We've got a rental firm that hires gear to gas utilities, landfills and biogas plants, and they want a battery drone that finds methane leaks. Renters fly it, drop it, put it away wet and send it back, so it has to take hard use and be quick to repair. We'd sell about 500 a year. It's a premium tool: downtime hurts them more than the price, but don't gold-plate it.

It has to take off from a spot 1.4 m across and pack into a 700 x 700 x 500 mm case; the propellers may come off for that. Keep it under 7.5 kg with battery and gas analyser. I want 12 minutes of hover with the analyser on, and batteries swapped by hand. Their chargers are for six-cell, 22.2 V packs. The analyser should resolve about 100 ppb of methane, tell it from ethane, and react within half a second, because they survey at 5 m/s. It has to come off by hand too, as they'll hang other sensors there, up to 3 kg. Those look sideways, so no landing gear in their view once it's flying. With 3 kg on, I want full thrust of at least one and a half times the weight.

If one motor quits over a plant, it must come down under control. It should survive a level 5 g landing with the 3 kg on board, and work in light rain, from frost to a 40 °C summer day. We have the usual drone maker's set-up: our own assembly, test and electronics benches, some machining, and regular suppliers for boards, rubber, sheet metal, mouldings, composites, castings, printed parts and turned parts.

The designer's answer:

**How many rotors fit in 1.4 m**

The losing-a-motor requirement comes first. Four rotors would fit the circle well: with 15 mm between tips they could be 570 mm across. But when one stops, the other three cannot hold the craft level without letting it spin. Eight rotors would shrink to about 375 mm and add two arms, motors and controllers. Six can be up to 455 mm. I take 410 mm propellers on a 425 mm radius, which gives 15 mm between tips and 1,260 mm over the discs.

A mass budget of 5.9 kg would fall 0.9 kg short of what the pieces add up to, so I state 6.8 kg and size with that. Each rotor then lifts 6.8 x 9.81 / 6 = 11.1 N in hover. Ideal power through a 0.132 m² disc is 65 W, or 390 W for six. At 52 % overall efficiency the pack gives 750 W, which is 34 A at 22.2 V. A 10 Ah pack used to 85 % lasts 15 minutes.

Hover is at about 4,650 rpm and 0.2 N m. At 7,000 rpm thrust rises with speed squared to 25 N and torque to 0.45 N m. The motor is rated 0.35 N m and peaks at 0.55, so full thrust is for bursts. At 400 rpm/V it makes about 0.024 N m per ampere, so its rating needs 15 A of phase current and its peak 23 A. The rotors drive direct, on two 4 x 11 x 4 ball bearings each. The speed controller sits in the pod below a closed bulkhead, so the three phase leads stay short and rain in the motor stays above it. A drain lets the rain out.

**Arms for the case**

Plug-in arms would pack smallest, but they put six power connectors in the wet and six loose pieces in a renter's hands. I hinge each arm at radius 188 and fold it 100° down. With propellers off, the shaft ends then lie on a circle about 610 mm across.

Full thrust puts 25 N x 0.237 m = 5.9 N m on a hinge. It presses the root sleeve against solid faces of the bracket, so the latch only sees the arm's weight and landing shocks. I set 15 N m for those. The latch is the sleeve's own top, cut free by a slit: a thumb presses it and two hooks leave a catch on the bracket. Glass-filled nylon, PA6-GF30, suits a piece that is socket, hinge and spring at once. Two squeezed polyurethane washers brake the hinge to slow a released arm.

The arm tube is 16 x 1 mm 6061. At the sleeve's mouth it sees 25 N x 0.196 m = 4.9 N m, about 29 MPa. Ribs and saddles centre it in its glue and screws key it at both ends. Two 16 AWG wires and a signal pair run inside, with a loop beside the hinge for the fold.

At 3,000 a year the brackets are die-cast in A380, with a 2 mm web. Two dowels aim each one: the inner in a round hole of the lower plate, the outer in a slot, so hole spacing cannot fight the fit. The two centre plates are 2 mm 7075 sheet, laser-cut.

**Legs out of view**

Fixed skids beside the payload would stand in a sideways sensor's picture, so the legs swing up 60° to level, above the mount block. At 8.4 kg with a 3 kg payload, a 5 g landing puts 206 N on each leg. The skid is 172 mm outboard of the pivot: 35 N m. I design for 40.

A servo at the pivot would need to hold all of that, and the servo I want stalls at 1 N m. So it turns a 16 mm crank, and two links join that to the leg. With the leg down, the crank stands 5.4° past dead centre against a stop pin. The links push at 23.5 mm from the pivot: 40 / 0.0235 = 1,700 N. Their lever on the crank is only 2.2 mm, which leaves about 205 N on the stop and nothing for the servo. Raising a 0.18 kg leg takes 0.34 N m at most, even with all its mass counted at the skid, against 0.35 rated. Friction and the rotors' downwash on the leg come on top: they have to be worked out, and may call for a stronger servo.

The 5 mm link pins bend at about 300 MPa, so they are hardened 420 stainless, ground. The 18 x 1 mm 7075 leg tube sees about 140 MPa at its socket in the 5 g landing. Two bent 5052 cheeks, 3 mm thick, carry pivots and cranks. Their bores are reamed together, so the cheeks stay a pair.

**Gas path and mount**

One pass between mirrors 131 mm apart is too short for 100 ppb. Sending the beam across 35 times gives 4.6 m in the same length. An open cell would react fastest, but dust and rain would reach the mirrors. I close it in a case and blow filtered air into the middle of a duct round the beam, from where it leaves past both mirrors. At 1.4 l/s through 0.15 l, nine tenths of a change show in 2.3 x 0.15 / 1.4 = 0.25 s. The cage rods are aluminium like the optical bench, so both grow alike with heat.

The bench hangs on four metal posts through case and neck, and no screw preload passes through plastic there. The block above slides onto a rail from the front and a leaf latch holds it. Spring contacts carry power and data. Four silicone dampers hang the rail on posts that bear on the frame, not on the hull.

Hull, block, neck and case are moulded in ASA, which stands sunlight. The hull's wall is 1.7 mm with coved corners, and bosses and screw wells come out of the tool. The flat hatch and analyser floor are die-cut sheet.

**Building and mending it**

Arms are built whole on the bench. The lower plate takes brackets, leg cheeks, servos and power board, then the flight controller, upper plate and battery tray. The lower shell, rail, legs and arms follow, and the canopy closes it. With battery, payload, canopy and hatch off, an arm comes away by its hinge screw and plugs. The power board comes out through the belly hatch once the battery's two leads are unsoldered, and the flight controller lifts out through windows in tray and plate. The battery slides out rearward with its cover.

**Against the brief**

- Take-off spot: met, 1,260 of 1,400 mm.
- Case: met, about 610 mm across and 414 high against 700 and 500. The cost is twelve propeller screws each time.
- Mass: met on the tally, 6.8 of 7.5 kg; to be weighed.
- Hover: 14.6 minutes calculated against 12, with 1 A more for analyser and avionics; to be flown. A 3 kg payload shortens it to about 11.
- Six-cell pack, battery and payload changed by hand: met.
- 100 ppb and ethane: to be tested, including what the rotors' downwash does to the sample.
- Reaction: 0.25 s calculated, to be tested.
- Sideways view: met with the legs up, as they then lie about 6 mm above the mount block.
- Thrust with 3 kg: 150 N against 82 N, 1.8 times; to be confirmed on a thrust stand.
- One motor out: four balanced rotors give 100 N against 82 N, but hold 3 kg slightly above rated torque. As neighbours turn opposite ways, tilt along the dead arm and yaw can't then be steered apart, so it may turn on its way down. I therefore choose a flight controller whose firmware can take a dead motor out of its mix, and set a landing mode in it. Each speed controller reports its motor's speed over its signal pair. When one reports a stop, or nothing, the flight controller gives up heading, lowers the legs and lands at once, steering only tilt and lift with the other five. How fast it then turns, and how well it keeps its place with 3 kg on, has to be tested, and the drone can't be released until it has landed that way. Control is to be tested.
- 5 g landing: the pins (300 MPa against over 1,000) and leg tubes (at most 420 beside a key hole, against about 500) have margin; the nylon sockets and the payload's mount need drop tests. All the weight on one leg reaches 40 N m at only 2.8 g. What gives way first beyond that, or when a renter drops it, has to be worked out.
- Rain and temperature: to be tested. Water can pass the rear cover's seam and the canopy's open vents, so our electronics bench varnishes the boards with their plugs masked, and the battery's two joints once they are soldered. The vents still need baffles to keep water off the plugs. As it's put away wet, the motors also need stainless bearings, and the bare 7075 cranks and axles anodising. None of these three is in the model yet.
- Quick repair: arms and main boards come out separately; the time is to be measured.
- Price: not costed.

The hinge brake is the piece I trust least. I estimate 0.5 to 1.9 N m over the tolerances, and an arm's weight needs up to 0.75, so at the low end a released arm will sink. Before release, the washers' thickness and the fork's gap need closer tolerances that keep the brake above 0.75.

design.py (build123d, millimetres) builds the pieces and their assembly, and ends with product, the parts list, where each made piece names the folder of its shop programs. Its other words: bodies: what moves as one, the first standing still; joins: how the copies of a body hold; joints: a tree, each at 0 in the pose drawn; stops: copies that meet at the end of a range; loops: pins that close a linkage; cables: drawn only; order: each copy with the way it comes from, and how far; show: about six seconds of the product at work; limbs: a latch, tab or flap that bends as part of its piece; yearly: how many are made in a year; spec: the ratings, loads, sizes and flows of such a product; drives: what moves each axis; tools: tool points with their payload; balances: it walks, flies, swims or balances; tolerances: datums, sizes and fits that matter, by piece. Part 1 of 4:

FILE: design.py
"""Six-rotor methane survey drone with folding arms, legs that retract in flight and a laser gas analyser."""

import functools
import math

from build123d import *
from build123d.topology.shape_core import SkipClean


EDGE = 0.3  # chamfer on turned edges
COVE, RIB_COVE = 1, 0.5  # radii where moulded walls meet, and at the roots of ribs
SHUT_OFF = 3.5  # lean of a window's edge where cavity and core shut on each other

# Rotor pattern and arms. An arm's own frame: x along the tube, z square to it, origin at the shoulder.
ROTOR_R = 425
ARM_ANGLES = range(0, 360, 60)
ARM_RISE = 18
ARM_R, ARM_Z = 176, 356
TUBE_D, TUBE_WALL = 16, 1
GLUE_GAP, SOCKET_DRAFT = 0.3, 0.5  # the gap on the diameter at a seat's floor
RIB_D, RIB_PLAY, RIB_LEAD, SADDLE_PLAY = 1.6, 0.1, 4, 0.1  # ribs and saddles centre a tube in its glue
ARM_TUBE_FROM, ARM_TUBE_L = 17, 205  # depth in the sockets
KEY_SCREWS = (37, 197)  # along the arm
KEY_HOLE, ROOT_KEY_SEAT, CAP_KEY_SEAT = 3.2, 15.1, 13.1  # seated on their bosses, the screws' flat tips end inside the tube's wall, clear of the cables
KEY_BOSS_D, KEY_BOSS_H = 6.5, 2.2
RISE = math.radians(ARM_RISE)
POD_ALONG = (ROTOR_R - ARM_R) / math.cos(RISE)
POD_Z = ARM_Z + POD_ALONG * math.sin(RISE)

# Hull; heights count from the seam.
SEAM_Z = 350
WALL = 1.7
HULL_HALF_W, HULL_HALF_L, CROWN, KEEL = 90, 166, 58, 60  # the tail mirrors the nose
SIDE_SHOULDER = [(40, 38, 46, 36), (115, 30, 37, 36), (190, 23.6, 14, 28)]  # radius, half width, below, above
CORNER_SHOULDER = [(70, 34, 40, 48), (130, 28.5, 32, 39), (190, 23.6, 14, 24)]
SHOULDER_BLEND = 16
MOUTH_R = 175
BELLY = -75
CHIN_PLAN = [(44, -143), (64, -98), (64, 95), (44, 132)]
CHIN_LEAN, CHIN_CORNER, CHIN_EDGE, CHIN_TOP = 9, 24, 7, -14
LEG_BAY = [(-58, 180, 46), (-24, 232, 49)]  # height, length, width
SENSOR_X, SENSOR_Z, SENSOR_FACE, SENSOR_PAD, SENSOR_DIP = 23.5, -49.5, -149, 30, 1
BEZEL_D, BEZEL_FLANGE, BEZEL_EDGE, BEZEL_BORE = 25, 1.5, 0.6, 16.1
BEZEL_BODY, BEZEL_L, BEZEL_GROOVE, BEZEL_GROOVE_W = 20, 8, 1.6 + WALL, 1.3
WELLS = [(s * x, y) for s in (1, -1) for x, y in ((41, -153), (118, -21), (118, 21), (77, 77))]
WELL_TOP, WELL_FLOOR, WELL_D = 11, 2.4, 6.6
CEILINGS = {41: 21, 118: 31, 77: 33}  # how high each boss is cored, by its x
BOSS_D, PILOT_D, M3_CLEAR, M3_SINK = 6, 2.4, 3.4, 6.8
SPINE_GROOVE = (-105, 25, 6, 0.5)  # from, to, width, depth
NOSE_ARCS, NOSE_ARCS_Y, NOSE_ARC = (8, 13.5, 19), -141, (13, 1.8, 0.4)  # radii; length, width, depth
HULL_SCREW_R, PAYLOAD_WAY = 137, 16  # a screw into each arm bracket; the hole that the payload's plug passes
SHOULDER_VENTS, FLANK_VENTS, VENT_W = range(128, 157, 7), range(-54, -38, 5), 2
COVER_ROWS = [(0.8, 50, 76, 162), (22, 49.3, 76.7, 157), (39, 48.7, 77.3, 141), (52, 48.2, 77.8, 120), (64, 44, 82, 97)]  # height, half width, front, rear
FLOW_AT, SWITCH_AT, ANTENNA_Y = (0, 112), (30, 108), -112
HATCH, HATCH_T, HATCH_CORNER, HATCH_Y, HATCH_WAY = (110, 75), 2, 6, 53.5, (88, 69)  # gives the power board and its plugs
HATCH_SCREWS, HATCH_BOSS_H = (99, 48), 9

# Centre frame
PLATE_T = 2
LOWER_PLATE_Z, UPPER_PLATE_Z = 320.5, 347
FINGER_R, FINGER_HALF, WAIST_R, NOSE_R = 123, 8, 74, 99
BRACKET_SCREWS, BRACKET_DOWELS = (94, 116), (86, 105)
DOWEL_D, DOWEL_L, DOWEL_SLOT = 3, 6, 4  # the inner dowel places a bracket; the outer one lies in a slot along the arm and only aims it
BRACKET_HALF, BRACKET_WEB, BRACKET_RIM, BRACKET_TAIL, BRACKET_TAPPED = 6, 2, 2.2, 82, 7.5
BEAM_SCREW_Y = 6
BEAM_SCREWS = [(s * x, side * BEAM_SCREW_Y) for s in (1, -1) for x, side in ((29, -1), (42, -1), (72, 1))]
MOUNT_POSTS = [(s * 26, y) for s in (1, -1) for y in (-86, -22)]
POWER_BOARD, POWER_AT, POWER_HOLES, POWER_DROP = (84, 64), (0, 52), (56, 56), 6
BOARD_T, BOARD_CORNER = 1.6, 3
TRAY_SCREWS = [(s * 16, y) for s in (1, -1) for y in (-44, 86)]
CONTROLLER, CONTROLLER_Y, SIDE_SOCKETS, END_SOCKETS, SOCKET_INSET = (44, 56, 12), 0, (-14, 0, 14), (-16, -8, 0, 8, 16), 5
OUTLET_X, OUTLETS_Y, OUTLET_PITCH, BATTERY_PAD_X, BATTERY_PAD_Y, AUXILIARY_X, AUXILIARY_Y = 36, (-14, 0, 14), 5, 9, 4, 12, -27
BATTERY_PAD_HOLE, SERVO_OUTLETS = 5, [(-24, -11), (-24, -5)]
GNSS_Y, RADIO_Y = -112, -56
COMPASS, COMPASS_Y = (20, 14, 5), -128  # in the chin, about 100 from every lead that carries motor current

# Arm fold, in the arm's frame
ROOT_BACK, ROOT_TIP = -2.3, 56
ROOT_ROWS = [(-6, 22.1, 21.9, 24, 4.2, 4.6), (25, 16.7, 16.4, 17.4, 2.7, 3), (ROOT_TIP, 10.7, 10.7, 10.9, 2, 2)]  # along, half width, below, above, fullness
ROOT_WALL, ROOT_HOLLOW, SOCKET_FLOOR, CABLE_D = 2, 42, 14.5, 11
GRIP_HOLE, GRIP_BORE = 12, 4.8  # an XT30 plug passes the hole
FOLD_AT, FOLD_RANGE = (8, -13.5), 100
FOLD_PIN_D, FOLD_PIN_L, FOLD_WAY_D, FOLD_WAY_END = 4, 20, 6.5, 10.6  # the way for its heads is drilled through the outer walls
BUSH_D, BUSH_L, BUSH_PROUD = 5.5, 6, 0.55  # catalogue sleeve bush; its end stands out of the lug and carries the washer
FOLD_WASHER = (5.3, 9, 1)  # DIN 433's sizes; squeezed between lug and fork, two of them brake the arm when its latch lets go
LUG_R, FORK_HALF, FORK_LEAD_END, FORK_LEAD_ANGLE = 5, 6.8, -1, 12  # the fork's mouth is flared to lead the washers in
DECK, SLIT_END, SLIT_R, SLIT_KNEE = 9.3, 44, 0.8, (27, 14.2)  # from the knee to the slit's end the leaf is evenly 2.7 thick
HOOK_W, HOOK_GAP, HOOK_END, LATCH_ROOT, LATCH_PRESS = 11.2, 3, 21, (43, 12.3), 2.8  # two hooks side by side hold 15 N m
HOOK = [(HOOK_END, 17), (HOOK_END, 14.6), (-2, 14.6), (-6.9, 11.9), (-11.2, 11.8), (-12.4, 13.2), (-8.8, 18.5), (-6.6, 19.2), (-6.9, 17.1), (ROOT_BACK, 18.8), (ROOT_BACK, 22)]
CATCH = [(-24, 22), (-3.6, 23.4), (-3.6, 18.7), (-6.7, 17.3), (-6.3, 20), (-14.2, 18.8), (-15, 8.1), (-8, 8.1)]

# Motor pod; heights count from where the tube's axis meets the rotor's.
BAND_R, BAND_HALF, BAND_WALL, BAND_RECESS = 33.5, 15.5, 2.2, 4
NECK_ROWS = [(-79, 10.7, 10.7, 2), (-59, 12.4, 12.2, 2.3), (-39, 16.5, 13.8, 2.6), (-19, 26, 14.2, 3)]
NECK_WALL, NECK_SPLIT, PINCH_X, PINCH_Y, PINCH_Z = 2, 0.5, -39.5, 11.8, -15  # the split and its screws
HORN_FROM, HORN_GAP = -37, 0.5
POD_D, POD_WALL, POD_TOP = 46, 1.2, 45
SEAT_Z, SEAT_T, SEAT_BORE = -2, 3, 39
POD_SLOT_W, POD_SLOT_H, POD_KEY_W = 12, 3, 6
BULKHEAD_Z, BULKHEAD_T, CLIP_BORE, CLIP_DEPTH, DRAIN_D = 22, 4, 9, 3, 2.5  # the closed bulkhead is the speed controller's roof
CUP_R, CUP_FOOT_R, CUP_FOOT_X, CUP_FOOT_Z, CUP_WALL = 24.5, 21, -2, -30, 1.4
CUP_FLAT_W = 20  # the facet down its outer side
CUP_RIM = SEAT_Z - SEAT_T - 0.4  # clear of the clamp, so that the screws pull up on the standoffs
HEAT_PAD, HEAT_PAD_T, BRIDGE_X = (7, 22), 2, 7.4  # the six transistors sink 1 into it
STANDOFF_Y, STANDOFF_L, LEAD_X, LEAD_SLOT, LEAD_PITCH = 13, 45, 16.5, (14, 7), 3.5  # the motor's MR30 plug passes the slot
LEAD_D = 2.4  # 16 AWG, 1.3 mm2, for a motor's supply and its phases
ESC_D, ESC_IN_X, ESC_PHASES_X, ESC_SIGNAL = 36, -12.8, 13, (8.8, -10.2)  # its three sockets
ESC_Z = BULKHEAD_Z - STANDOFF_L - BOARD_T

# Outrunner, 3512 size
MOTOR_PCD = 25  # standard motor base: four M3 on a 25 mm circle
BASE_Z = BULKHEAD_Z + BULKHEAD_T
BASE_D, BASE_T, BASE_NECK_D, BASE_H, BASE_BORE = 32, 5, 16, 26.5, 9.4
SCALLOP_AT, SCALLOP_R = 15, 5
STATOR_D, STATOR_BORE, STATOR_H, STATOR_UP = 35, 14, 12, 9
BEARING_D, BEARING_W, SHAFT_D = 11, 4, 4
BELL_Z, BELL_D, BELL_H, BELL_WEB, BELL_BORE, BELL_RELIEF = 45.5, 42, 10.5, 2.5, 40.2, 39.2
BELL_BOSS_D, BELL_BOSS_H, BELL_VENT_PCD, BELL_VENT_D = 19, 4, 29, 7
RING_Z, RING_H, MAGNET_H = 34, 18, 14
SHAFT_Z, SHAFT_L, CLIP_GROOVE_D, CLIP_T, SHIM_T = 23.5, 47, 3.2, 0.6, 0.5
SHAFT_STEP, SHAFT_RUNS, SHAFT_PRESSED, CLIP_GROOVE_W = 29.6, SHAFT_D - 0.01, SHAFT_D + 0.01, 0.7
BEARING_SEAT, STATOR_SEAT, RING_SEAT = BEARING_D + 0.02, STATOR_BORE - 0.04, RING_Z + RING_H - BELL_Z
PROP_SCREW_PITCH = 12  # standard propeller seat: 4 mm pilot, two M3 at 12 mm

# Propeller; heights count from the blades' plane.
PROP_Z, HUB_D, HUB_SKIRT, HUB_TOP = 61, 43, 4, 5  # the motor's cooling air leaves under the skirt
HUB_SEAT, HUB_SPAR, HUB_ROUND = 3.5, 16, 1.2  # the hub's solid centre lies in line with the blades
BLADE = [(17, 21, 0, 4.4), (23, 15.5, 3.5, 4.3), (30, 15.5, 8, 3.9), (48, 24, 15, 3.3), (72, 33, 15, 3), (100, 35, 12, 2.6), (130, 31, 9.5, 2.3), (160, 25, 8, 2), (185, 19, 7, 1.8), (205, 11, 6, 1.7)]  # radius, chord, pitch angle, thickness
HUB_PILOT_R, BOSS_SEAT = 10.5, BELL_Z + BELL_H + BELL_BOSS_H - PROP_Z
CAP_D, CAP_H, CAP_FLOOR, CAP_BORE = 28, 6.5, 2, 6.2

# Legs. A leg's own frame: z up the leg, origin on the pivot.
LEG_PIVOT, LEG_LEAN, LEG_OFFSET = (72, 268), 30, 6.5
LEG_D, LEG_TUBE_TOP, LEG_TUBE_L, LEG_MOUTH = 18, -12, 271.5, -44
KEY_PILOT, SOCKET_KEY, ELBOW_KEY, SKID_KEY = 2.3, -32, 36, 20  # down from the pivot, up from the knee, along the skid
HEAD_HALF, SOCKET_RIB = 12, (7, 26, 1)  # width, length and height of the rib down each side of the socket
BEAM_T, BEAM_GAP, BEAM_DEPTH, BEAM_END = 3, 24.5, 30, 8
CHEEK_Y, CHEEK_TABS, TAB_PAST = BEAM_GAP / 2 + BEAM_T, [(23, 57), (58, 80)], 2  # front and rear tabs
SKID_X, SKID_Z, SKID_L = 244, 13.5, 274
TEE_D, TEE_L, ELBOW_D, ELBOW_R, ELBOW_L, ELBOW_BEVEL = 24.5, 60, 23.5, 14, 47, 1.2
FOOT_D, FOOT_L, FOOT_END, FOOT_EDGE = 27, 62, 3, 2.5
LEAN = math.radians(LEG_LEAN)
KNEE_DOWN = (LEG_PIVOT[1] + LEG_OFFSET * math.sin(LEAN) - SKID_Z) / math.cos(LEAN)
KNEE_X = LEG_PIVOT[0] + LEG_OFFSET * math.cos(LEAN) + KNEE_DOWN * math.sin(LEAN) - SKID_X

# Retracts. Each servo turns a crank, and two links join that to the leg's tongue. Angles count up from outward, with the leg down:
# the crank then stands 5.4 degrees past its dead centre, 1.7 at the stop pin on its nose, so that a landing doesn't load the servo.
TONGUE_R, TONGUE_ANGLE, TONGUE_END = 25, 52, 6
LINK_L, LINK_ANGLE, LINK_W, LINK_T = 33, -18, 10, 3
LINK_PLAY = 0.5  # along the pins; the links are as thick as their sheet comes
CRANK_R, CRANK_ANGLE, CRANK_T, CRANK_HUB = 16, -10, 10, 8
CRANK_NOSE, CRANK_CORNER = (20.5, 3.5), 2  # centre and radius of the nose's corners
CRANK_RANGE = 122  # raises the leg by 60 degrees
STOP_ALONG, STOP_D, STOP_L = 18.5, 4, 30
CRANK_SHAFT_D, CRANK_FLAT, CRANK_BUSH_D = 8, 0.5, 10
AXLE_HEAD_D, CRANK_SPACER = 10, (8.2, 10, 6)  # a spacer on each side keeps the crank midway between the bushes
SERVO, SERVO_HOLES, SERVO_OFFSET, SERVO_NOSE, SERVO_STANDOFF_L = (40, 20, 25.5), (48, 10), 10, 8.5, 20  # standard low-profile servo case
SPLINE_TEETH, SPLINE_D, SPLINE_ROOT, SPLINE_L, SPLINE_PLAY = 25, 5.9, 5.35, 4, 0.1  # standard 25T servo spline
SPLINE_GAP, SPLINE_PILOT, SPLINE_PILOT_L = 0.5, 5.4, 6

# Solid, hardened pins: 40 N m on a leg puts 1700 N through each. Diameter, grip, head, and the groove of its DIN 6799 clip
LINK_PIN_D, PIVOT_D, PIVOT_PLAY = 5, 6, 0.2
LINK_PIN, PIVOT_PIN = (LINK_PIN_D, CRANK_T + 2 * LINK_T + LINK_PLAY, 7.5, 4), (PIVOT_D, 2 * CHEEK_Y + PIVOT_PLAY, 9, 5)
PIN_UNDER, PIN_HEAD, PIN_GROOVE_W, PIN_CLIP_T, PIN_END, PIN_RELIEF, PIN_CENTRE = 0.04, 1.6, 0.8, 0.7, 1.3, 0.15, 2.4

# Battery bay
BATTERY, BATTERY_FRONT = (76, 170, 49), -55
TRAY_T, TRAY_H, TRAY_LIP, TRAY_REAR, TRAY_WALL = 1.2, 14, 6, 150, (64, 22)
TRAY_Z = UPPER_PLATE_Z + PLATE_T
TRAY_HALF = BATTERY[0] / 2 + 0.3 + TRAY_T
BATTERY_TOP = TRAY_Z + TRAY_T + BATTERY[2] - SEAM_Z
TRAY_FRONT = BATTERY_FRONT - 3
PLUG, PLUG_Z, PLUG_SCREW_X, PLUG_BACK, POLE_X = (28, 12), 12, 19, 14, 5.5
TRAY_WINDOW_W, TRAY_WINDOWS = 52, [(0, 64), (59, 38)]  # place and length; the flight controller lifts out through the first

# Leaf latch of battery and payload
LEAF_T, LEAF_W, LEAF_ROOT, LEAF_HOOK, LEAF_HOOK_H, LEAF_SCREW_X, LEAF_PRESS = 3, 22, 6, 40, 4.4, 7, 5.5
PADDLE, PADDLE_RIM, PADDLE_SIDE_RIM, LEAF_TAIL, LEAF_BOSS_H, LATCH_PLAY = (35, 16), 2.5, 1, 5, 9, 0.6
BATTERY_LATCH_Y = COVER_ROWS[0][3] + LATCH_PLAY - LEAF_HOOK

# Payload mount
PAYLOAD_Y = -47
RAIL_Z, RAIL_T, RAIL_HALF, RAIL_SPAN = 250.8, 2, 39, (-103, 12)
MOUNT_STANDOFF_L = 40
DAMPER_D, DAMPER_HOLE, DAMPER_FLANGE, POST_D, POST_STEM, POST_BORE = 10.8, 8, 3, 9, 5, 3.2
SPIGOT_D = 6  # passes the hull and bears on the standoff
BLOCK, BLOCK_LUG, BLOCK_LUG_AT = (94, 122), (24, 22), (100, 100)
BLOCK_FOOT, BLOCK_SEAM, BLOCK_TOP, BLOCK_WALL, REVEAL, BLOCK_WELL_TOP = 199, 217, 255, 2.2, 1, 238
CHANNEL_FLOOR, LIP_W, LIPS = 243, 3, ((-56, -7), (3, 48))
NECK_D, NECK_FLANGE_D, NECK_FLANGE_H, NECK_SCREW_PCD, NECK_BORE, M4_CLEAR = 70, 84, 7, 40, 18, 4.5
NECK_POST_D, NECK_POST_FLATS, NECK_POST_HEAD, NECK_POST_TAPPED, NECK_POST_DRILLED, NECK_POST_WAY, PILLAR_D = 7, 10, 3, 10, 12.5, 7.2, 10.8
SUPPLY_BOARD, SUPPLY_SCREW_X, SUPPLY_PLUG_X, SUPPLY_UP, SUPPLY_Y = (70, 30), 31, 22, 9, 40
CONTACT_Y, CONTACT, CONTACT_WAY = -7, (22, 12), (14, 7)  # a JST XH plug passes the way under each contact block
PAYLOAD_LATCH_Y = PAYLOAD_Y - BLOCK[1] / 2 + 0.6 - LATCH_PLAY + LEAF_HOOK  # the wall leans in by 0.6 at the hook

# Analyser
BOX, BOX_TOP, BOX_WALL = (176, 252, 106), 167, 2
FLOOR_SCREWS, FLOOR_STANDOFF_L, FLOOR_T = (144, 216), 90, 2
RING_RISE, CASE_GATE = 1.5, (27, 0)
FLOOR_CORNER, SCREEN_CORNER = 3, 6
SCREEN, SCREEN_AT, MESH_T = (60, 56), (30, 70), 0.4
FAN, FAN_T, FAN_HOLES, FAN_WAY = 60, 15, 50, 56  # standard 60 mm fan: four holes on a 50 mm square
FILTER_T = 7
BENCH, BENCH_T, BENCH_DROP = (156, 232), 4, 6
BENCH_WINDOWS = [(-50, 3.7, 40, 92), (-3, -70, 40, 76), (-3, 56, 36, 56), (47, 33, 40, 48), (46, 88, 44, 40), (49, -15, 44, 26), (48, -56, 46, 24), (63, -86, 16, 28), (-64, -75, 14, 34), (-64, 75, 14, 34)]
CELL_X, CELL_FROM, CELL_L, PASSES = -42, -62, 131.4, 35
CELL_Y, FAN_ASIDE = CELL_FROM + CELL_L / 2, 7  # the fan stands aside, clear of the neck's screws
FAN_AT = (CELL_X - FAN_ASIDE, CELL_Y)
FAN_STANDOFFS = [(-FLOOR_SCREWS[0] / 2, 53), (-14, -25)]  # at two opposite corners of the fan, they hold the floor against the gasket's push
DUCT_D, DUCT_L, DUCT_BORE, DUCT_WALL, DUCT_SCREW_Y = 32, 120, 28.4, 1.5, 53  # it stands 2 clear of the rods and 5 of each mirror
THROAT, THROAT_DROP, DUCT_FLANGE_D = (17, 40), 21, 62
GASKET_D, GASKET_BORE, GASKET_T, GASKET_SQUEEZE = 63, 55, 4, 1.2
MIRROR_D, MIRROR_T, MIRROR_F, MIRROR_SAG, BEAM_OFF, BEAM_HOLE = 25.4, 6, 100, 0.4, 7, 2.5
HOLDER, HOLDER_T, HOLDER_BORE, HOLDER_SCREW_X, HOLDER_TAPPED = 42, 10, 22, 7, 5
CAGE, ROD_D, ROD_L = 30, 6, 152  # standard 30 mm cage system
CELL_TRIM = 2  # the rear mirror slides so far each way; 1 % of focal length takes 1.3
MODULE_SCREW_X, MODULE_Y, FOCUS = 9, 98, 50
DRIVER_AT, COOLERS_AT, COMPUTER_AT = (50, -38), [(38, -102), (38, -75)], (47, 33)
COMPUTER_HOLES = (49, 58)

ALONG_Y = Plane((0, 0, 0), (0, 1, 0), (0, 0, 1))
SLOPE = Plane((0, 0, 0), (math.cos(RISE), 0, math.sin(RISE)), (-math.sin(RISE), 0, math.cos(RISE)))
SENSOR_PLANE = Plane((0, SENSOR_FACE, SENSOR_Z), (1, 0, 0), (0, -1, -math.tan(math.radians(SENSOR_DIP))))
STANDING = (Align.CENTER, Align.CENTER, Align.MIN)
HANGING = (Align.CENTER, Align.CENTER, Align.MAX)


def polar(radius, angle):
    return radius * math.cos(math.radians(angle)), radius * math.sin(math.radians(angle))


def corners(width, length, x=0, y=0):
    return [(x + sx * width / 2, y + sy * length / 2) for sx in (1, -1) for sy in (1, -1)]


def mirrored(half):
    """A whole outline from the points of its +x half."""
    return [*half, *((-x, y) for x, y in reversed(half))]


def oval(x, half, below, above, across, high):
    """A section across X, widest at z = 0. The powers across and high say how full it is: 2 is an ellipse."""
    points = []
    for k in range(32):
        c, s = polar(1, k * 360 / 32 - 90)
        inner, outer = 0, 1.5
        for _ in range(30):
            middle = (inner + outer) / 2
            inner, outer = (middle, outer) if abs(middle * c) ** across + abs(middle * s) ** high < 1 else (inner, middle)
        v = inner * s
        points.append(Vector(x, half * inner * c, v * (above + below + (above - below) * v) / 2))
    return Face(Wire(Edge.make_spline(points, periodic=True, parameters=list(range(33)))))


def lofted(sections, ruled=False):
    return Solid.make_loft([s.outer_wire() for s in sections], ruled)


def pin(x, y, z0, z1, d, draft=1.0):
    """An upright boss or cored hole, d across at z0; it narrows toward z1 by the draft."""
    tip = d - 2 * abs(z1 - z0) * math.tan(math.radians(draft))
    return Solid.make_cone(d / 2, tip / 2, abs(z1 - z0), Plane((x, y, z0), z_dir=(0, 0, z1 - z0)))


def pad(x, y, z0, z1, width, length, radius=0.0, draft=1.0, turn=0.0):
    """An upright rib or pocket, width x length at z0; it narrows toward z1 by the draft."""
    with BuildPart() as block:
        with BuildSketch(Plane.XY.offset(z0)), Locations((x, y)):
            RectangleRounded(width, length, radius, rotation=turn) if radius else Rectangle(width, length, rotation=turn)
        extrude(amount=abs(z1 - z0), dir=(0, 0, math.copysign(1, z1 - z0)), taper=draft)
    return block.part.solid()


def coved(solid, end, radius=COVE):
    """A room or core with the edges of its top (1) or its bottom (-1) rounded."""
    return solid.fillet(radius, solid.faces().sort_by(Axis.Z)[-1 if end > 0 else 0].edges())


def hole(at, along, d, depth):
    return Solid.make_cylinder(d / 2, depth, Plane(at, z_dir=along))


def turned(profile):
    """A solid of revolution about Z from (radius, z) points."""
    return Solid.revolve(Face(Wire.make_polygon([(r, 0, z) for r, z in profile])), 360, Axis.Z)


def pointed_hole(at, along, d, depth):
    """A hole that ends in the point of its drill."""
    return Plane(at, z_dir=along) * turned([(0, 0), (d / 2, 0), (d / 2, depth), (0, depth + 0.3 * d)])


# Hull


def hull_section(y, inset):
    """Half width, keel and crown of the bare hull at y."""
    full = 1 - abs(y / (HULL_HALF_L - inset)) ** 3
    return (HULL_HALF_W - inset) * full**0.22, (KEEL - inset) * full**0.46, (CROWN - inset) * full**0.5


def sensor_pad(inset):
    with BuildPart() as boss:
        with BuildSketch(SENSOR_PLANE.offset(-inset)) as face:
            half, low = SENSOR_X + SENSOR_PAD / 2 - inset, inset - SENSOR_PAD / 2
            Polygon(*mirrored([(half - 0.5, low), (half + 1, CHIN_TOP - SENSOR_Z - 4)]), align=None)
            fillet(face.vertices().group_by(Axis.Y)[0], -low - 1)
        extrude(amount=-24, taper=-2)
        if inset:
            fillet(boss.faces().sort_by(Axis.Y)[0].edges().sort_by(Axis.Z)[:-1], COVE)
    return boss.part


def chin(inset):
    with BuildPart() as tub:
        with BuildSketch(Plane.XY.offset(BELLY + inset)) as plan:
            Polygon(*mirrored(CHIN_PLAN), align=None)
            fillet(plan.vertices(), CHIN_CORNER)
            if inset:
                offset(amount=-inset * 0.86)
        extrude(amount=CHIN_TOP - BELLY - inset, taper=-CHIN_LEAN)
        fillet(tub.faces().sort_by(Axis.Z)[0].edges(), CHIN_EDGE - inset)
    return tub.part


def leg_bay(inset):
    with BuildPart() as bay:
        for z, length, width in LEG_BAY:
            with BuildSketch(Plane.XY.offset(z + inset)):
                RectangleRounded(length - inset, width - 2 * inset, 18 - inset)
        loft(ruled=True)
        fillet(bay.faces().sort_by(Axis.Z)[0].edges(), 6 - inset)
    return bay.part


@functools.cache
def hull(inset=0.0):
    """The hull with its six blended shoulders; with an inset, the room inside it."""
    stations = [(HULL_HALF_L - inset) * math.sin(math.radians(a)) for a in (-88.5 + 177 * k / 26 for k in range(27))]
    with BuildPart() as form:
        loft([ALONG_Y * oval(y, *hull_section(y, inset), 4.4, 2) for y in stations])
        for rows, angles in ((SIDE_SHOULDER, (0, 180)), (CORNER_SHOULDER, (60, 120, 240, 300))):
            shoulder = lofted([oval(r, half - inset, below - inset, above - inset, 7, 2.3) for r, half, below, above in rows])
            add([shoulder.rotate(Axis.Z, a) for a in angles])
        flowing = [f.edges() for f in form.faces() if f.geom_type != GeomType.PLANE]
        fillet([e for e in form.edges() if sum(e in rim for rim in flowing) == 2], SHOULDER_BLEND + inset)
    return form.part.solid()


def mouths(side):
    """What lies beyond the shoulders' ends: square to the arm above the seam, nearly upright below it."""
    back = 45 * math.tan(RISE if side > 0 else math.radians(SHUT_OFF))
    wedge = Face(Wire.make_polygon([(MOUTH_R + back / 9, 35, -5 * side), (215, 35, -5 * side), (215, 35, 45 * side), (MOUTH_R - back, 35, 45 * side)]))
    return [Solid.extrude(wedge, (0, -70, 0)).rotate(Axis.Z, a) for a in ARM_ANGLES]


@functools.cache
def hull_half(side, inset=0.0):
    """The part of the hull, or of its room, above (1) or below (-1) the seam. Leg bay, chin and sensor pad join the lower skin in a cove."""
    with SkipClean():
        half = hull(inset).split(Plane.XY, Keep.TOP if side > 0 else Keep.BOTTOM).cut(*mouths(side))
        if side > 0:
            return half.solid()
        belly = [leg_bay(inset), chin(inset), sensor_pad(inset)]
        lower = half.fuse(*belly).solid()
        return lower if inset else lower.fillet(COVE, new_edges(half, *belly, combined=lower))


def walled(skin, room):
    """The wall between a half of the hull and its room, closed by rims at the seam and the mouths."""

    def is_open(face):
        return face.geom_type == GeomType.PLANE and (abs(face.center().Z) < 1e-4 or math.hypot(face.center().X, face.center().Y) > HULL_HALF_L + 1)

    openings = [f for f in room.faces() if is_open(f)]
    rims = [rim for f in skin.faces() if is_open(f) for rim in Compound([f]).cut(*openings).faces()]
    return Solid(Shell(rims + [f for s in (skin, room) for f in s.faces() if not is_open(f)]))


def roof(x, y):
    """Height of the bare hull's crown."""
    half, _, above = hull_section(y, 0)
    return above * math.sqrt(1 - abs(x / half) ** 4.4)


def canopy_bosses():
    return [pin(x, y, WELL_TOP, 60, BOSS_D, -0.7).cut(pin(x, y, WELL_TOP, CEILINGS[abs(x)], PILOT_D, 0.5)) for x, y in WELLS]


def groove(stations, width, depth):
    """A shallow groove in the crown; each station is a place and the direction across the groove there."""

    def corner(at, across, side, up):
        x, y, _ = Vector(at) + Vector(across) * side * (width / 2 + up / 3 - 0.3)
        return x, y, roof(x, y) - depth + up

    return lofted([Face(Wire.make_polygon([corner(at, across, s, up) for s, up in ((1, 0), (1, 2), (-1, 2), (-1, 0))])) for at, across in stations])


def nose_arcs():
    length, width, depth = NOSE_ARC
    turns = {r: [math.degrees(length * k / 4 / r) for k in range(-2, 3)] for r in NOSE_ARCS}
    return [groove([(Vector(0, NOSE_ARCS_Y) + polar(r, side + a), polar(1, side + a)) for a in turns[r]], width, depth) for r in NOSE_ARCS for side in (0, 180)]


def canopy_windows():
    """The vents in and ahead of the side shoulders, the groove along the spine and the arcs on the nose."""
    start, end, width, depth = SPINE_GROOVE
    spine = groove([((0, start + (end - start) * k / 6), (1, 0)) for k in range(7)], width, depth)
    gills = [pad(s * x, 0, 26, 50, VENT_W, 26, 0, -1, s * 25) for s in (1, -1) for x in SHOULDER_VENTS]
    louvres = [pad(s * 81.5, y, 8, 52, 7, VENT_W - 0.4, 0, -0.6) for s in (1, -1) for y in FLANK_VENTS]
    return [spine, *nose_arcs(), *gills, *louvres]


def cover_notch():
    _, half, front, _ = COVER_ROWS[0]
    return pad(0, front + 49.6, 0, 70, 2 * half + 1.6, 100, 9, 1.9)


@functools.cache
def canopy_room():
    return hull_half(1, WALL).cut(*canopy_bosses())


def make_canopy():
    wall, cuts = walled(hull_half(1), canopy_room()), [cover_notch(), *canopy_windows()]
    with SkipClean(), BuildPart() as canopy:
        add(wall, clean=False)
        add(cuts, mode=Mode.SUBTRACT, clean=False)
    return canopy.part


HULL_SCREWS, HULL_SEAT = [polar(HULL_SCREW_R, a) for a in ARM_ANGLES], LOWER_PLATE_Z + PLATE_T - SEAM_Z


def shell_wells():
    """Screw wells; each ends in a collar that takes a boss of the canopy."""
    return [pin(x, y, WELL_TOP + 1.5, -70, WELL_D + 2.8, -0.7).cut(pin(x, y, WELL_TOP, WELL_TOP + 2, BOSS_D + 0.3, -8)) for x, y in WELLS]


def shell_windows():
    """Screw holes, the leg openings, and the openings for hatch, mount, flow camera and safety switch."""
    wells = [pin(x, y, top - WELL_FLOOR, -80, WELL_D, -0.7).fuse(pin(x, y, top - WELL_FLOOR, top + 1, M3_CLEAR, 0.5)) for places, top in ((WELLS, WELL_TOP), (HULL_SCREWS, HULL_SEAT)) for x, y in places]
    legs = [pad(s * 70, 0, -36, -80, 50, BEAM_GAP + 2 * BEAM_T + 1, 2, -0.6) for s in (1, -1)]
    holes = [(*p, SPIGOT_D + 0.3) for p in MOUNT_POSTS] + [(0, PAYLOAD_Y + CONTACT_Y, PAYLOAD_WAY - 0.2), (*FLOW_AT, 14), (*SWITCH_AT, 7.2)]
    pilots = [pin(x, y, BELLY - 1, BELLY + HATCH_BOSS_H + 1, PILOT_D + 0.1, 0.5) for x, y in corners(*HATCH_SCREWS, 0, HATCH_Y)]
    return [*wells, *legs, *pilots, pad(0, HATCH_Y, BELLY + 4, BELLY - 1, *HATCH_WAY, 4, -1), *(pin(x, y, BELLY + 7, BELLY - 1, d, -1) for x, y, d in holes)]


def sensor_holes():
    return [hole((s * SENSOR_X, SENSOR_FACE - 1, SENSOR_Z), (0, 1, 0), BEZEL_BODY + 0.2, WALL + 2) for s in (1, -1)]


def latch_notch():
    return pad(0, HULL_HALF_L, -9, 1, PADDLE[0] + 2, 24, 2, -SHUT_OFF)


@functools.cache
def shell_room():
    seats = [pin(x, y, LOWER_PLATE_Z - MOUNT_STANDOFF_L - SEAM_Z - 0.5, BELLY, SPIGOT_D + 3, -1) for x, y in MOUNT_POSTS]
    seats += [pin(x, y, HULL_SEAT, -45, WELL_D + 2.8, -0.7) for x, y in HULL_SCREWS]
    seats += [pin(x, y, BELLY + HATCH_BOSS_H, BELLY, BOSS_D, -1) for x, y in corners(*HATCH_SCREWS, 0, HATCH_Y)]
    return hull_half(-1, WALL).cut(*shell_wells(), *seats)


def well_tops():
    return [well.split(Plane.XY, Keep.TOP) for well in shell_wells()]


def make_lower_shell():
    wall, tops, cuts = walled(hull_half(-1), shell_room()), well_tops(), [latch_notch(), *sensor_holes(), *shell_windows()]
    with SkipClean(), BuildPart() as shell:
        add(wall, clean=False)
        add(tops, clean=False)
        add(cuts, mode=Mode.SUBTRACT, clean=False)
    return shell.part


def make_hatch():
    with BuildPart() as hatch:
        with BuildSketch():
            RectangleRounded(*HATCH, HATCH_CORNER)
            with Locations(*corners(*HATCH_SCREWS)):
                Circle(M3_CLEAR / 2, mode=Mode.SUBTRACT)
        extrude(amount=HATCH_T)
    return hatch.part


def cover_form(inset):
    with BuildPart() as form:
        for k, (z, half, front, rear) in enumerate(COVER_ROWS):
            rear -= inset * (1 + 0.22 * min(k, 3))
            with BuildSketch(Plane.XY.offset(z - inset * (z == COVER_ROWS[-1][0]))), Locations((0, (front + inset + rear) / 2)):
                RectangleRounded(2 * (half - inset), rear - front - inset, 6.5 - inset)
        loft(ruled=True)
    return form.part


def cover_arch():
    """Room in the cover's front for the battery, its tray and the screw heads that it slides over"""
    low, half, front, _ = COVER_ROWS[0]
    return pad(0, front + 2, 0, BATTERY_TOP + 0.3, 2 * TRAY_HALF + 7, 12, 0, SHUT_OFF).fuse(pad(0, front + 4, 0, low + 2, 2 * half + 6, 14, 0, 3))


def cover_room():
    """Inside the cover, less the ribs that are bonded on the pack, bear on its end and back the wall where the latch hooks on."""
    top, end = BATTERY_TOP, BATTERY_FRONT + BATTERY[1]
    ribs = [pad(x, end - 20, top, 70, 1.2, 50, 0, -0.5) for x in (-26, 0, 26)]
    ribs += [pad(x, end + 25.5, 3, 70, 0.9, 50, 0, -0.5) for x in (-13, 13)]
    room = coved(cover_form(WALL), 1).cut(*ribs).solid()
    flanks = [f for f in room.faces() if f.bounding_box().size.X < 1 and abs(f.center().X) < 30]
    roots = [e for f in flanks for e in f.edges() if e.center().Z > 60 or min(abs(e.tangent_at().Y), abs(e.tangent_at().Z)) > 0.05]
    return room.fillet(RIB_COVE, roots)


def make_rear_cover():
    """The raised block behind the canopy is the battery's end cap."""
    skin, room, arch = cover_form(0), cover_room(), cover_arch()
    with BuildPart() as cover:
        add(skin)
        add([room, arch], mode=Mode.SUBTRACT)
    return cover.part


def make_sensor_bezel():
    flange, body, bore, behind = BEZEL_D / 2, BEZEL_BODY / 2, BEZEL_BORE / 2, BEZEL_GROOVE + BEZEL_GROOVE_W
    front = [(bore, BEZEL_EDGE), (bore + BEZEL_EDGE, 0), (flange - BEZEL_EDGE, 0), (flange, BEZEL_EDGE), (flange, BEZEL_FLANGE), (body, BEZEL_FLANGE)]
    rear = [(body, BEZEL_GROOVE), (body - 0.5, BEZEL_GROOVE), (body - 0.5, behind), (body, behind), (body, BEZEL_L - EDGE), (body - EDGE, BEZEL_L), (bore, BEZEL_L)]
    with BuildPart() as bezel:
        with BuildSketch(Plane.XZ):
            Polygon(*front, *rear, align=None)
        revolve(axis=Axis.Z)
    return bezel.part


# Centre frame and battery bay


def plate_outline(tongue):
    """Six fingers for the arm brackets, with or without a tongue for the satellite receiver."""
    points = []
    for angle in ARM_ANGLES:
        points += [Vector(FINGER_R, s * FINGER_HALF).rotate(Axis.Z, angle) for s in (-1, 1)]
        if angle == 240 and tongue:
            points += [Vector(x, y) for x, y in ((-22, -NOSE_R), (-22, GNSS_Y - 20), (22, GNSS_Y - 20), (22, -NOSE_R))]
        else:
            points.append(Vector(polar(NOSE_R if angle in (60, 240) else WAIST_R, angle + 30)))
    return points


PLATE_DOWELS, DOWEL_SLIP = [polar(r, a) for a in ARM_ANGLES for r in BRACKET_DOWELS], DOWEL_D + 0.03


def centre_plate(tongue, windows, holes, dowelled=False):
    with BuildPart() as plate:
        with BuildSketch() as outline:
            Polygon(*plate_outline(tongue), align=None)
            for x, y, width, length in windows:
                with Locations((x, y)):
                    Rectangle(width, length, mode=Mode.SUBTRACT)
            fillet(outline.vertices(), 4)
            with Locations(*holes, *(polar(r, angle) for angle in ARM_ANGLES for r in BRACKET_SCREWS)):
                Circle(M3_CLEAR / 2, mode=Mode.SUBTRACT)
            if dowelled:
                with PolarLocations(BRACKET_DOWELS[0], len(ARM_ANGLES)):
                    Circle(DOWEL_SLIP / 2, mode=Mode.SUBTRACT)
                with PolarLocations(BRACKET_DOWELS[1], len(ARM_ANGLES)):
                    SlotOverall(DOWEL_SLOT, DOWEL_SLIP, mode=Mode.SUBTRACT)
        extrude(amount=PLATE_T)
    return plate.part


def make_upper_plate():
    windows = [(0, 0, 50, 68), (0, 60, 56, 32), (0, -72, 50, 40), *((s * 47, 0, 26, 60) for s in (1, -1))]
    return centre_plate(True, windows, TRAY_SCREWS)


def make_lower_plate(drilled=True):
    windows = [(0, 57, 40, 46), *((s * 47, y, 18, 24) for s in (1, -1) for y in (-28, 28))]
    return centre_plate(False, windows, [*BEAM_SCREWS, *MOUNT_POSTS, *corners(*POWER_HOLES, *POWER_AT)], drilled)


def on_arm(u, w):
    """Radius and height of a point of the arm's frame."""
    return ARM_R + u * math.cos(RISE) - w * math.sin(RISE), ARM_Z + u * math.sin(RISE) + w * math.cos(RISE)


def from_fold(u, w):
    """A point of the arm's frame in the bracket's, which is level and has its origin on the fold pin."""
    return tuple(a - b for a, b in zip(on_arm(u, w), on_arm(*FOLD_AT)))


FOLD_R, FOLD_Z = on_arm(*FOLD_AT)
BRACKET_FOOT, BRACKET_HEAD = LOWER_PLATE_Z + PLATE_T - FOLD_Z, UPPER_PLATE_Z - FOLD_Z


def bracket_threads():
    """Place, direction, diameter and depth of the tapped holes for the plates and the hull."""
    places = [(r, BRACKET_FOOT, 1) for r in (*BRACKET_SCREWS, HULL_SCREW_R)] + [(r, BRACKET_HEAD, -1) for r in BRACKET_SCREWS]
    return [((r - FOLD_R, 0, z), (0, 0, way), 3, BRACKET_TAPPED) for r, z, way in places]


def bracket_dowels():
    """The seats of the two dowels that aim the arm."""
    return [((r - FOLD_R, 0, BRACKET_FOOT), (0, 0, 1), DOWEL_D - 0.02, DOWEL_L - PLATE_T + 0.5) for r in BRACKET_DOWELS]


def bush_seat():
    r, half = (BUSH_D - 0.02) / 2, BRACKET_HALF
    return turned([(0, -half), (r + EDGE, -half), (r, EDGE - half), (r, half - EDGE), (r + EDGE, half), (0, half)]).rotate(Axis.X, 90)


def bracket_cores(way):
    """Cast pilots for the holes that go up (1) or down (-1) into it."""
    return [pin(x, y, z, z + way * (depth - 1), 2.2, 2) for (x, y, z), along, _, depth in (*bracket_threads(), *bracket_dowels()) if along[2] == way]


def make_arm_bracket(drilled=True):
    """A ribbed beam between the plates. Its head has the fold lug, the stop that takes the thrust, and the latch's catch"""
    tail, knee, low, high = BRACKET_TAIL - FOLD_R, FINGER_R - FOLD_R + 1, BRACKET_FOOT + BRACKET_RIM, BRACKET_HEAD - BRACKET_RIM
    inner, outer, dowel_at, hull_at = (r - FOLD_R for r in (*BRACKET_SCREWS, BRACKET_DOWELS[1], HULL_SCREW_R))
    over_dowel, over_screw = BRACKET_FOOT + DOWEL_L + 1, BRACKET_FOOT + BRACKET_TAPPED + 2.5
    u, w = FOLD_AT
    heel = hull_at + 3.3
    rising = (heel + 4) * math.tan(RISE) - LUG_R / math.cos(RISE)
    head = [from_fold(*p) for p in (*CATCH, (ROOT_BACK, DECK), (ROOT_BACK, 4.8), (-24, 4.8), (-24, -6), (-9, w + LUG_R), (u, w + LUG_R))]
    beam = [from_fold(*p) for p in ((2.8, w - 2.8), (2.8, w + 2.8), (-9.5, w + 2.8), (-26.2, -7.9), (-26.2, 7), (-17.2, 7), (-16.4, 20.2), (-23.4, 19.8))]
    with BuildPart() as bracket:
        with BuildSketch(Plane.XZ):
            with BuildLine():
                Polyline(from_fold(u, w - LUG_R), (heel + 4, rising), (heel, BRACKET_FOOT - 0.4), (tail, BRACKET_FOOT - 0.4), (tail, BRACKET_HEAD + 0.4), (knee, BRACKET_HEAD + 0.4), *head)
                ThreePointArc(head[-1], from_fold(u + LUG_R, w), from_fold(u, w - LUG_R))
            make_face()
        extrude(amount=BRACKET_HALF, both=True, taper=1.5)
        with Locations((tail - 1, 0, BRACKET_HEAD)):
            Box(knee - tail + 0.5, 20, 2, align=(Align.MIN, Align.CENTER, Align.MIN), mode=Mode.SUBTRACT)
        with Locations((tail - 1, 0, BRACKET_FOOT)):
            Box(heel - tail + 15, 20, 2, align=(Align.MIN, Align.CENTER, Align.MAX), mode=Mode.SUBTRACT)
        with BuildSketch(Plane.XZ.offset(BRACKET_HALF)) as pockets:
            Polygon((tail + BRACKET_RIM, over_dowel), (inner - 3.3, over_dowel), (inner - 3.3, high), (tail + BRACKET_RIM, high), align=None)
            Polygon((inner + 3.3, low), (dowel_at - 3, low), (dowel_at - 3, over_dowel), (dowel_at + 3, over_dowel), (dowel_at + 3, low), (outer - 3.3, low), (outer - 3.3, high), (inner + 3.3, high), align=None)
            Polygon((outer + 3.3, low), (hull_at - 3.3, low), (hull_at - 3.3, over_screw), (heel, over_screw), (heel, rising + 1), *beam, (knee + 0.9, high), (outer + 3.3, high), align=None)
            fillet(pockets.vertices(), 1.2)
        pocket = extrude(amount=BRACKET_WEB / 2 - BRACKET_HALF, taper=3, mode=Mode.PRIVATE)
        pocket = [p.fillet(0.7, p.faces().sort_by(Axis.Y)[-1].edges()) for p in pocket.solids()]
        pocket.append(Solid.make_cone(BUSH_D / 2 - 0.7, BUSH_D / 2 - 0.35, BRACKET_HALF, Plane.XZ))
        add([*pocket, *(p.mirror(Plane.XZ) for p in pocket), *bracket_cores(1), *bracket_cores(-1)], mode=Mode.SUBTRACT)
        if drilled:
            add([bush_seat(), *(hole(*h) for h in (*bracket_threads(), *bracket_dowels()))], mode=Mode.SUBTRACT)
    return bracket.part


def tray_floor_holes():
    with BuildSketch() as holes:
        for y, length in TRAY_WINDOWS:
            with Locations((0, y)):
                RectangleRounded(TRAY_WINDOW_W, length, 5)
        with Locations(*TRAY_SCREWS, *((s * LEAF_SCREW_X, BATTERY_LATCH_Y) for s in (1, -1))):
            Circle(M3_CLEAR / 2)
    return holes.sketch


def plug_holes():
    with BuildSketch() as holes:
        RectangleRounded(PLUG[0] + 0.4, PLUG[1] + 0.4, 1)
        with GridLocations(2 * PLUG_SCREW_X, 0, 2, 1):
            Circle(M3_CLEAR / 2)
    return holes.sketch


def make_tray():
    """Rails for the battery, with a front wall for its socket"""
    start, outside, floor_holes, wall_holes = TRAY_FRONT + TRAY_T, 2 * TRAY_T, tray_floor_holes(), plug_holes()
    with BuildPart() as tray:
        with BuildSketch(Plane.XZ.offset(-start)), Locations((0, TRAY_H / 2)):
            RectangleRounded(2 * TRAY_HALF, TRAY_H, outside)
            RectangleRounded(2 * (TRAY_HALF - TRAY_T), TRAY_H - 2 * TRAY_T, TRAY_T, mode=Mode.SUBTRACT)
            with Locations((0, TRAY_H / 2)):
                Rectangle(2 * (TRAY_HALF - TRAY_LIP), TRAY_H, mode=Mode.SUBTRACT)
        extrude(amount=start - TRAY_REAR)
        with BuildSketch(Plane.YZ) as wall:
            Polygon((start, 0), (start, TRAY_T), (TRAY_FRONT, TRAY_T), (TRAY_FRONT, TRAY_WALL[1]), (TRAY_FRONT - TRAY_T, TRAY_WALL[1]), (TRAY_FRONT - TRAY_T, 0), align=None)
            with Locations((start, outside)):
                Rectangle(outside, outside, align=Align.MAX, mode=Mode.SUBTRACT)
            with BuildLine():
                CenterArc((start, outside), outside, 180, 90)
                CenterArc((start, outside), TRAY_T, 180, 90)
                Line((start, 0), (start, TRAY_T))
                Line((TRAY_FRONT, outside), (TRAY_FRONT - TRAY_T, outside))
            make_face()
        extrude(wall.sketch, TRAY_WALL[0] / 2, both=True)
        extrude(floor_holes, TRAY_T, mode=Mode.SUBTRACT)
        extrude(Plane.XZ.offset(-TRAY_FRONT) * Pos(0, PLUG_Z) * wall_holes, TRAY_T, mode=Mode.SUBTRACT)
    return tray.part

def make_leaf_latch():
    """A leaf with a ramped hook and a rimmed thumb paddle. It lies under z = 0 and the hook stands up past its plate."""
    with BuildPart() as latch:
        with BuildSketch() as plan:
            Polygon(*mirrored([(LEAF_W / 2, -LEAF_TAIL), (LEAF_W / 2, LEAF_HOOK - 8), (PADDLE[0] / 2, LEAF_HOOK - 3), (PADDLE[0] / 2, LEAF_HOOK + PADDLE[1] - 5)]), align=None)
            fillet(plan.vertices(), 2.5)
        extrude(amount=-LEAF_T, taper=1)
        add(pad(0, LEAF_HOOK + PADDLE[1] - 6.6, -LEAF_T, -LEAF_T - PADDLE_RIM, PADDLE[0] - 4, 2, 0.7, 2))
        add([pad(s * (PADDLE[0] / 2 - 2.6), LEAF_HOOK + 4, -LEAF_T, -LEAF_T - PADDLE_SIDE_RIM, 2, 11, 0.7, 2) for s in (1, -1)])
        with BuildSketch(Plane.YZ):
            Polygon((LEAF_HOOK, 0), (LEAF_HOOK + 5, 0), (LEAF_HOOK + 4.9, 1.4), (LEAF_HOOK + 0.9, LEAF_HOOK_H), (LEAF_HOOK + 0.06, LEAF_HOOK_H), align=None)
        extrude(amount=LEAF_W / 2, both=True)
        add(pad(0, LEAF_HOOK + 2.5, 0, LEAF_HOOK_H + 1, LEAF_W - 2, 9, 0, 1).fuse(pad(0, 20, 0, -12, 60, 90, 0, 0)), mode=Mode.INTERSECT)
        for x in (LEAF_SCREW_X, -LEAF_SCREW_X):
            add(pin(x, 0, -LEAF_T, -LEAF_BOSS_H, 6.4))
            add(pin(x, 0, 0, -LEAF_BOSS_H - 1, PILOT_D, 0.5), mode=Mode.SUBTRACT)
    return latch.part


def board(outline, holes, wires=(), wire_d=0):
    with BuildPart() as blank:
        with BuildSketch():
            RectangleRounded(*outline, BOARD_CORNER) if len(outline) == 2 else Circle(outline[0] / 2)
            with Locations(*holes):
                Circle(1.6, mode=Mode.SUBTRACT)
            if wires:
                with Locations(*wires):
                    Circle(wire_d / 2, mode=Mode.SUBTRACT)
        extrude(amount=BOARD_T)
    return blank.part


def make_power_board():
    return board(POWER_BOARD, corners(*POWER_HOLES), [(s * BATTERY_PAD_X, BATTERY_PAD_Y) for s in (1, -1)], BATTERY_PAD_HOLE)


def make_supply_board():
    return board(SUPPLY_BOARD, [(s * SUPPLY_SCREW_X, 0) for s in (1, -1)])


def make_speed_controller():
    return board((ESC_D,), STANDOFFS)


# Arms


def root_form(inset=0.0):
    return lofted([oval(u, half - inset, below - inset, above - inset, across, high) for u, half, below, above, across, high in ROOT_ROWS])


def along_arm(u0, u1, v0, v1, w0, w1, draft):
    """A block along the tube with these sides at u0; it narrows toward u1 by the draft."""
    less = (u1 - u0) * math.tan(math.radians(draft))
    return lofted([Face(Wire.make_polygon([(u, v0 + d, w0 + d), (u, v1 - d, w0 + d), (u, v1 - d, w1 - d), (u, v0 + d, w1 - d)])) for u, d in ((u0, 0), (u1, less))], True)


def across_arm(outline, half, draft):
    """A side outline (u, w), drawn out both ways from the middle plane with draft."""
    with BuildPart() as block:
        with BuildSketch(Plane.XZ):
            Polygon(*outline, align=None)
        extrude(amount=half, both=True, taper=draft)
    return block.part


def root_slit():
    end = (SLIT_END - SLIT_R, DECK + SLIT_R)
    with BuildPart() as slit:
        with BuildSketch(Plane.XZ):
            with BuildLine():
                rounding = CenterArc(end, SLIT_R, -90, 168)
                Polyline(tuple(rounding @ 1), SLIT_KNEE, (-12, SLIT_KNEE[1]), (-12, DECK), (end[0], DECK))
            make_face()
        extrude(amount=26, both=True, taper=-0.55)
    return slit.part


def hook_gap():
    return along_arm(-14, HOOK_END - 2, -HOOK_GAP / 2 - 0.1, HOOK_GAP / 2 + 0.1, DECK + 0.6, 27, 0.55)


def root_tongue():
    return across_arm(HOOK, HOOK_W / 2, 0.6).cut(hook_gap())


@functools.cache
def root_hollow():
    """All that is open toward the hull: the fork for the bracket's lug, the cells beside it and the room under the latch."""
    u, w = FOLD_AT
    stop = math.radians(FOLD_RANGE - 90)
    ends = [(u + LUG_R / math.cos(stop) + (w - z) * math.tan(stop), z) for z in (-14, -27)]
    fork = along_arm(-7, SOCKET_FLOOR + 3, -FORK_HALF - 0.14, FORK_HALF + 0.14, -27, DECK - 2.3, 0.55)
    fork &= across_arm([(-8, -28), *ends[::-1], (SOCKET_FLOOR, -13.9), (SOCKET_FLOOR, DECK), (-8, DECK)], 8, 0)
    flare = FORK_HALF + (FORK_LEAD_END + 7) * math.tan(math.radians(FORK_LEAD_ANGLE))
    mouth = along_arm(-7, FORK_LEAD_END, -flare, flare, -27, w + LUG_R + 1, FORK_LEAD_ANGLE)
    cells = [along_arm(-7, ROOT_HOLLOW, *sorted((s * (FOLD_PIN_L / 2 - 0.15), s * 26)), -27, DECK - 2, 0.55) for s in (1, -1)]
    cells += [along_arm(-7, KEY_SCREWS[0] - 3.3, -FORK_HALF + 0.3, FORK_HALF - 0.3, -27, -9.6, 0.55)]
    cells += [along_arm(KEY_SCREWS[0] - 5, ROOT_HOLLOW, *sorted((s * 2.9, s * (FORK_HALF - 0.7))), -27, -10, 0.55) for s in (1, -1)]
    cells += [along_arm(-7, HOOK_END, *sorted((s * (HOOK_W / 2 - 0.1), s * 26)), DECK + 0.6, 27, 0.55) for s in (1, -1)]
    inner = root_form(ROOT_WALL)
    return fork.fuse(mouth, *(inner & c for c in (*cells, hook_gap())))


def tube_seat(d, floor, along, depth, first_rib):
    """The seat in which a tube is bonded. It widens from its floor by the draft, and three straight ribs centre the tube"""
    r, past = (d + GLUE_GAP) / 2, depth + 6
    rib = turned([(0, 0), (RIB_D / 2, 0), (RIB_D / 2, depth - RIB_LEAD), (0.2, depth), (0, depth)])
    seat = Solid.make_cone(r, r + past * math.tan(math.radians(SOCKET_DRAFT)), past)
    return Plane(floor, first_rib, along) * seat.cut(*(rib.translate(polar((d + RIB_PLAY + RIB_D) / 2, a)) for a in (0, 120, 240)))


def root_socket():
    return tube_seat(TUBE_D, (ARM_TUBE_FROM, 0, 0), (1, 0, 0), ROOT_TIP - ARM_TUBE_FROM, (0, 0, 1)).fuse(hole((SOCKET_FLOOR, 0, 0), (1, 0, 0), GRIP_HOLE, 5))


ROOT_KEY = ((KEY_SCREWS[0], 0, -ROOT_KEY_SEAT), (0, 0, 1), 3, 9)
FOLD_HOLE = ((FOLD_AT[0], -FOLD_WAY_END, FOLD_AT[1]), (0, 1, 0), FOLD_PIN_D + 0.03, 2 * FOLD_WAY_END + 3)
FOLD_WAYS = [((FOLD_AT[0], s * 20, FOLD_AT[1]), (0, -s, 0), FOLD_WAY_D, 20 - FOLD_WAY_END) for s in (1, -1)]
ROOT_PILOT = (KEY_SCREWS[0], 0, -ROOT_KEY_SEAT, -9.3, 2.3, 1)  # cored before it is drilled
ROOT_HEEL = [(ROOT_BACK, 30), (-12, 30), (-12, -30), (-6.6, -30), (ROOT_BACK, -6)]


def make_root_sleeve(drilled=True):
    """Holds the tube and swings on the fold pin. Its top, above the slit, is the spring latch."""
    form, hollow, slit, tongue, socket = root_form(), root_hollow(), root_slit(), root_tongue(), root_socket()
    heel = across_arm(ROOT_HEEL, 26, 0)
    with BuildPart() as sleeve:
        add(form)
        add(heel, mode=Mode.SUBTRACT)
        add(hollow, mode=Mode.SUBTRACT)
        add([slit, socket], mode=Mode.SUBTRACT)
        add(tongue)
        with Locations(ROOT_KEY[0]):
            Box(KEY_BOSS_D, KEY_BOSS_D, KEY_BOSS_H, align=STANDING)
        add(pin(*ROOT_PILOT), mode=Mode.SUBTRACT)
        if drilled:
            add([hole(*FOLD_HOLE), *(pointed_hole(*h) for h in FOLD_WAYS)], mode=Mode.SUBTRACT)
            add(hole(*ROOT_KEY), mode=Mode.SUBTRACT)
    return sleeve.part


def tube(d, length, keys, key_d):
    with BuildPart() as stock:
        with BuildSketch():
            Circle(d / 2)
            Circle(d / 2 - TUBE_WALL, mode=Mode.SUBTRACT)
        extrude(amount=length)
        add([hole((0, 0, z), (1, 0, 0), key_d, d) for z in keys], mode=Mode.SUBTRACT)
    return stock.part


ARM_TUBE_KEYS = [u - ARM_TUBE_FROM for u in KEY_SCREWS]


def make_arm_tube():
    return tube(TUBE_D, ARM_TUBE_L, ARM_TUBE_KEYS, KEY_HOLE)


def slanted(radius, up):
    """A circle about the rotor's axis, laid on a plane that rises with the arm."""
    return Face(Wire(Edge.make_ellipse(radius / math.cos(RISE), radius, Plane((0, 0, up), SLOPE.x_dir, SLOPE.z_dir))))


def band_slab(radius, z0, z1, draft):
    return lofted([slanted(radius, z0), slanted(radius - abs(z1 - z0) * math.tan(math.radians(draft)), z1)], True)


@functools.cache
def neck_form(side, inset=0.0):
    return SLOPE * lofted([oval(u, half - inset, high - inset, high - inset, full, 2).rotate(Axis.X, 90 - 90 * side) for u, half, high, full in NECK_ROWS])


def neck_half(side):
    """The clamp's neck above (1) or below (-1) its split."""
    return neck_form(side).split(SLOPE.offset(NECK_SPLIT), Keep.TOP if side > 0 else Keep.BOTTOM)


def neck_hollow(side):
    """The tube's seat and the cells between the saddles and screw bosses of that half"""
    start, end = -14 - side * 12, -14 + side * 20
    cells = [pad(x, 0, start, end, length, 50, 0, 0.6) for x, length in ((-58, 8.6), (-47.6, 8.6), (-29, 25))]
    solid = [pin(0, 0, start, end, 2 * BAND_R + 3 * (side < 0), -0.6), *(pin(PINCH_X, s * PINCH_Y, start, end, 5.2 if side > 0 else 8, -0.6) for s in (1, -1))]
    solid += [pad(CAP_KEY[0].X, 0, start, end, 14, 6, 0, -0.6)] if side < 0 else []
    seat = hole(SLOPE.x_dir * (ARM_TUBE_FROM + ARM_TUBE_L + 0.3 - POD_ALONG), -SLOPE.x_dir, TUBE_D + SADDLE_PLAY, 45)
    return [seat, cable_way(), *((neck_form(side, NECK_WALL) & cell).cut(*solid) for cell in cells)]


def cable_way():
    return pad(-BAND_R - 2, 0, -32, -6.5, 12, CABLE_D + 0.6, 0, 1)


def band_hollow():
    """Under the band's deck, round the sleeve and its ribs"""
    under = SEAT_Z - SEAT_T
    ribs = [pad(*polar(28, a), under, 30, 8, 1.3, 0, -0.5, a) for a in (0, 65, 130, 230, 295)]
    room = band_slab(BAND_R - BAND_WALL - 0.4, BAND_HALF - BAND_RECESS - BAND_WALL, -BAND_HALF - 1, -0.7)
    return coved(room.cut(pin(0, 0, under, 30, POD_D + 3.8, -1)).solid(), 1).cut(*ribs)


def make_pod_clamp():
    """A band round the pod, slanted with the arm. Inside it a ribbed sleeve and a seat hold the housing"""
    under = SEAT_Z - SEAT_T
    band = lofted([slanted(BAND_R - 0.3, -BAND_HALF), slanted(BAND_R, 0), slanted(BAND_R - 0.3, BAND_HALF)], True)
    recess, hollow = coved(band_slab(BAND_R - BAND_WALL - 0.4, BAND_HALF - BAND_RECESS, BAND_HALF + 1, -2), -1), band_hollow()
    neck = neck_half(1).cut(*neck_hollow(1))
    with BuildPart() as clamp:
        add([band, neck])
        add([recess, hollow], mode=Mode.SUBTRACT)
        add(pin(0, 0, SEAT_Z, under, POD_D + 3.6))
        add(pin(0, 0, SEAT_Z, 30, POD_D + 0.15, -0.55), mode=Mode.SUBTRACT)
        add(pin(0, 0, under - 1, SEAT_Z, SEAT_BORE, 1), mode=Mode.SUBTRACT)
        add(pad(POD_D / 2 - 0.5, 0, SEAT_Z, SEAT_Z + POD_SLOT_H - 0.4, 3, POD_KEY_W - 0.2, 0, 1))
        add([cable_way(), *(pin(PINCH_X, s * PINCH_Y, PINCH_Z, PINCH_Z + 10.2, PILOT_D, 0.5) for s in (1, -1))], mode=Mode.SUBTRACT)
    return clamp.part


CAP_KEY = (SLOPE.from_local_coords((KEY_SCREWS[1] - POD_ALONG, 0, -CAP_KEY_SEAT)), SLOPE.z_dir, 3, 7)


def pinch_wells():
    return [pin(PINCH_X, s * PINCH_Y, PINCH_Z, -32, 5.8, -1).fuse(pin(PINCH_X, s * PINCH_Y, PINCH_Z, -9, 3.2, 0.5)) for s in (1, -1)]
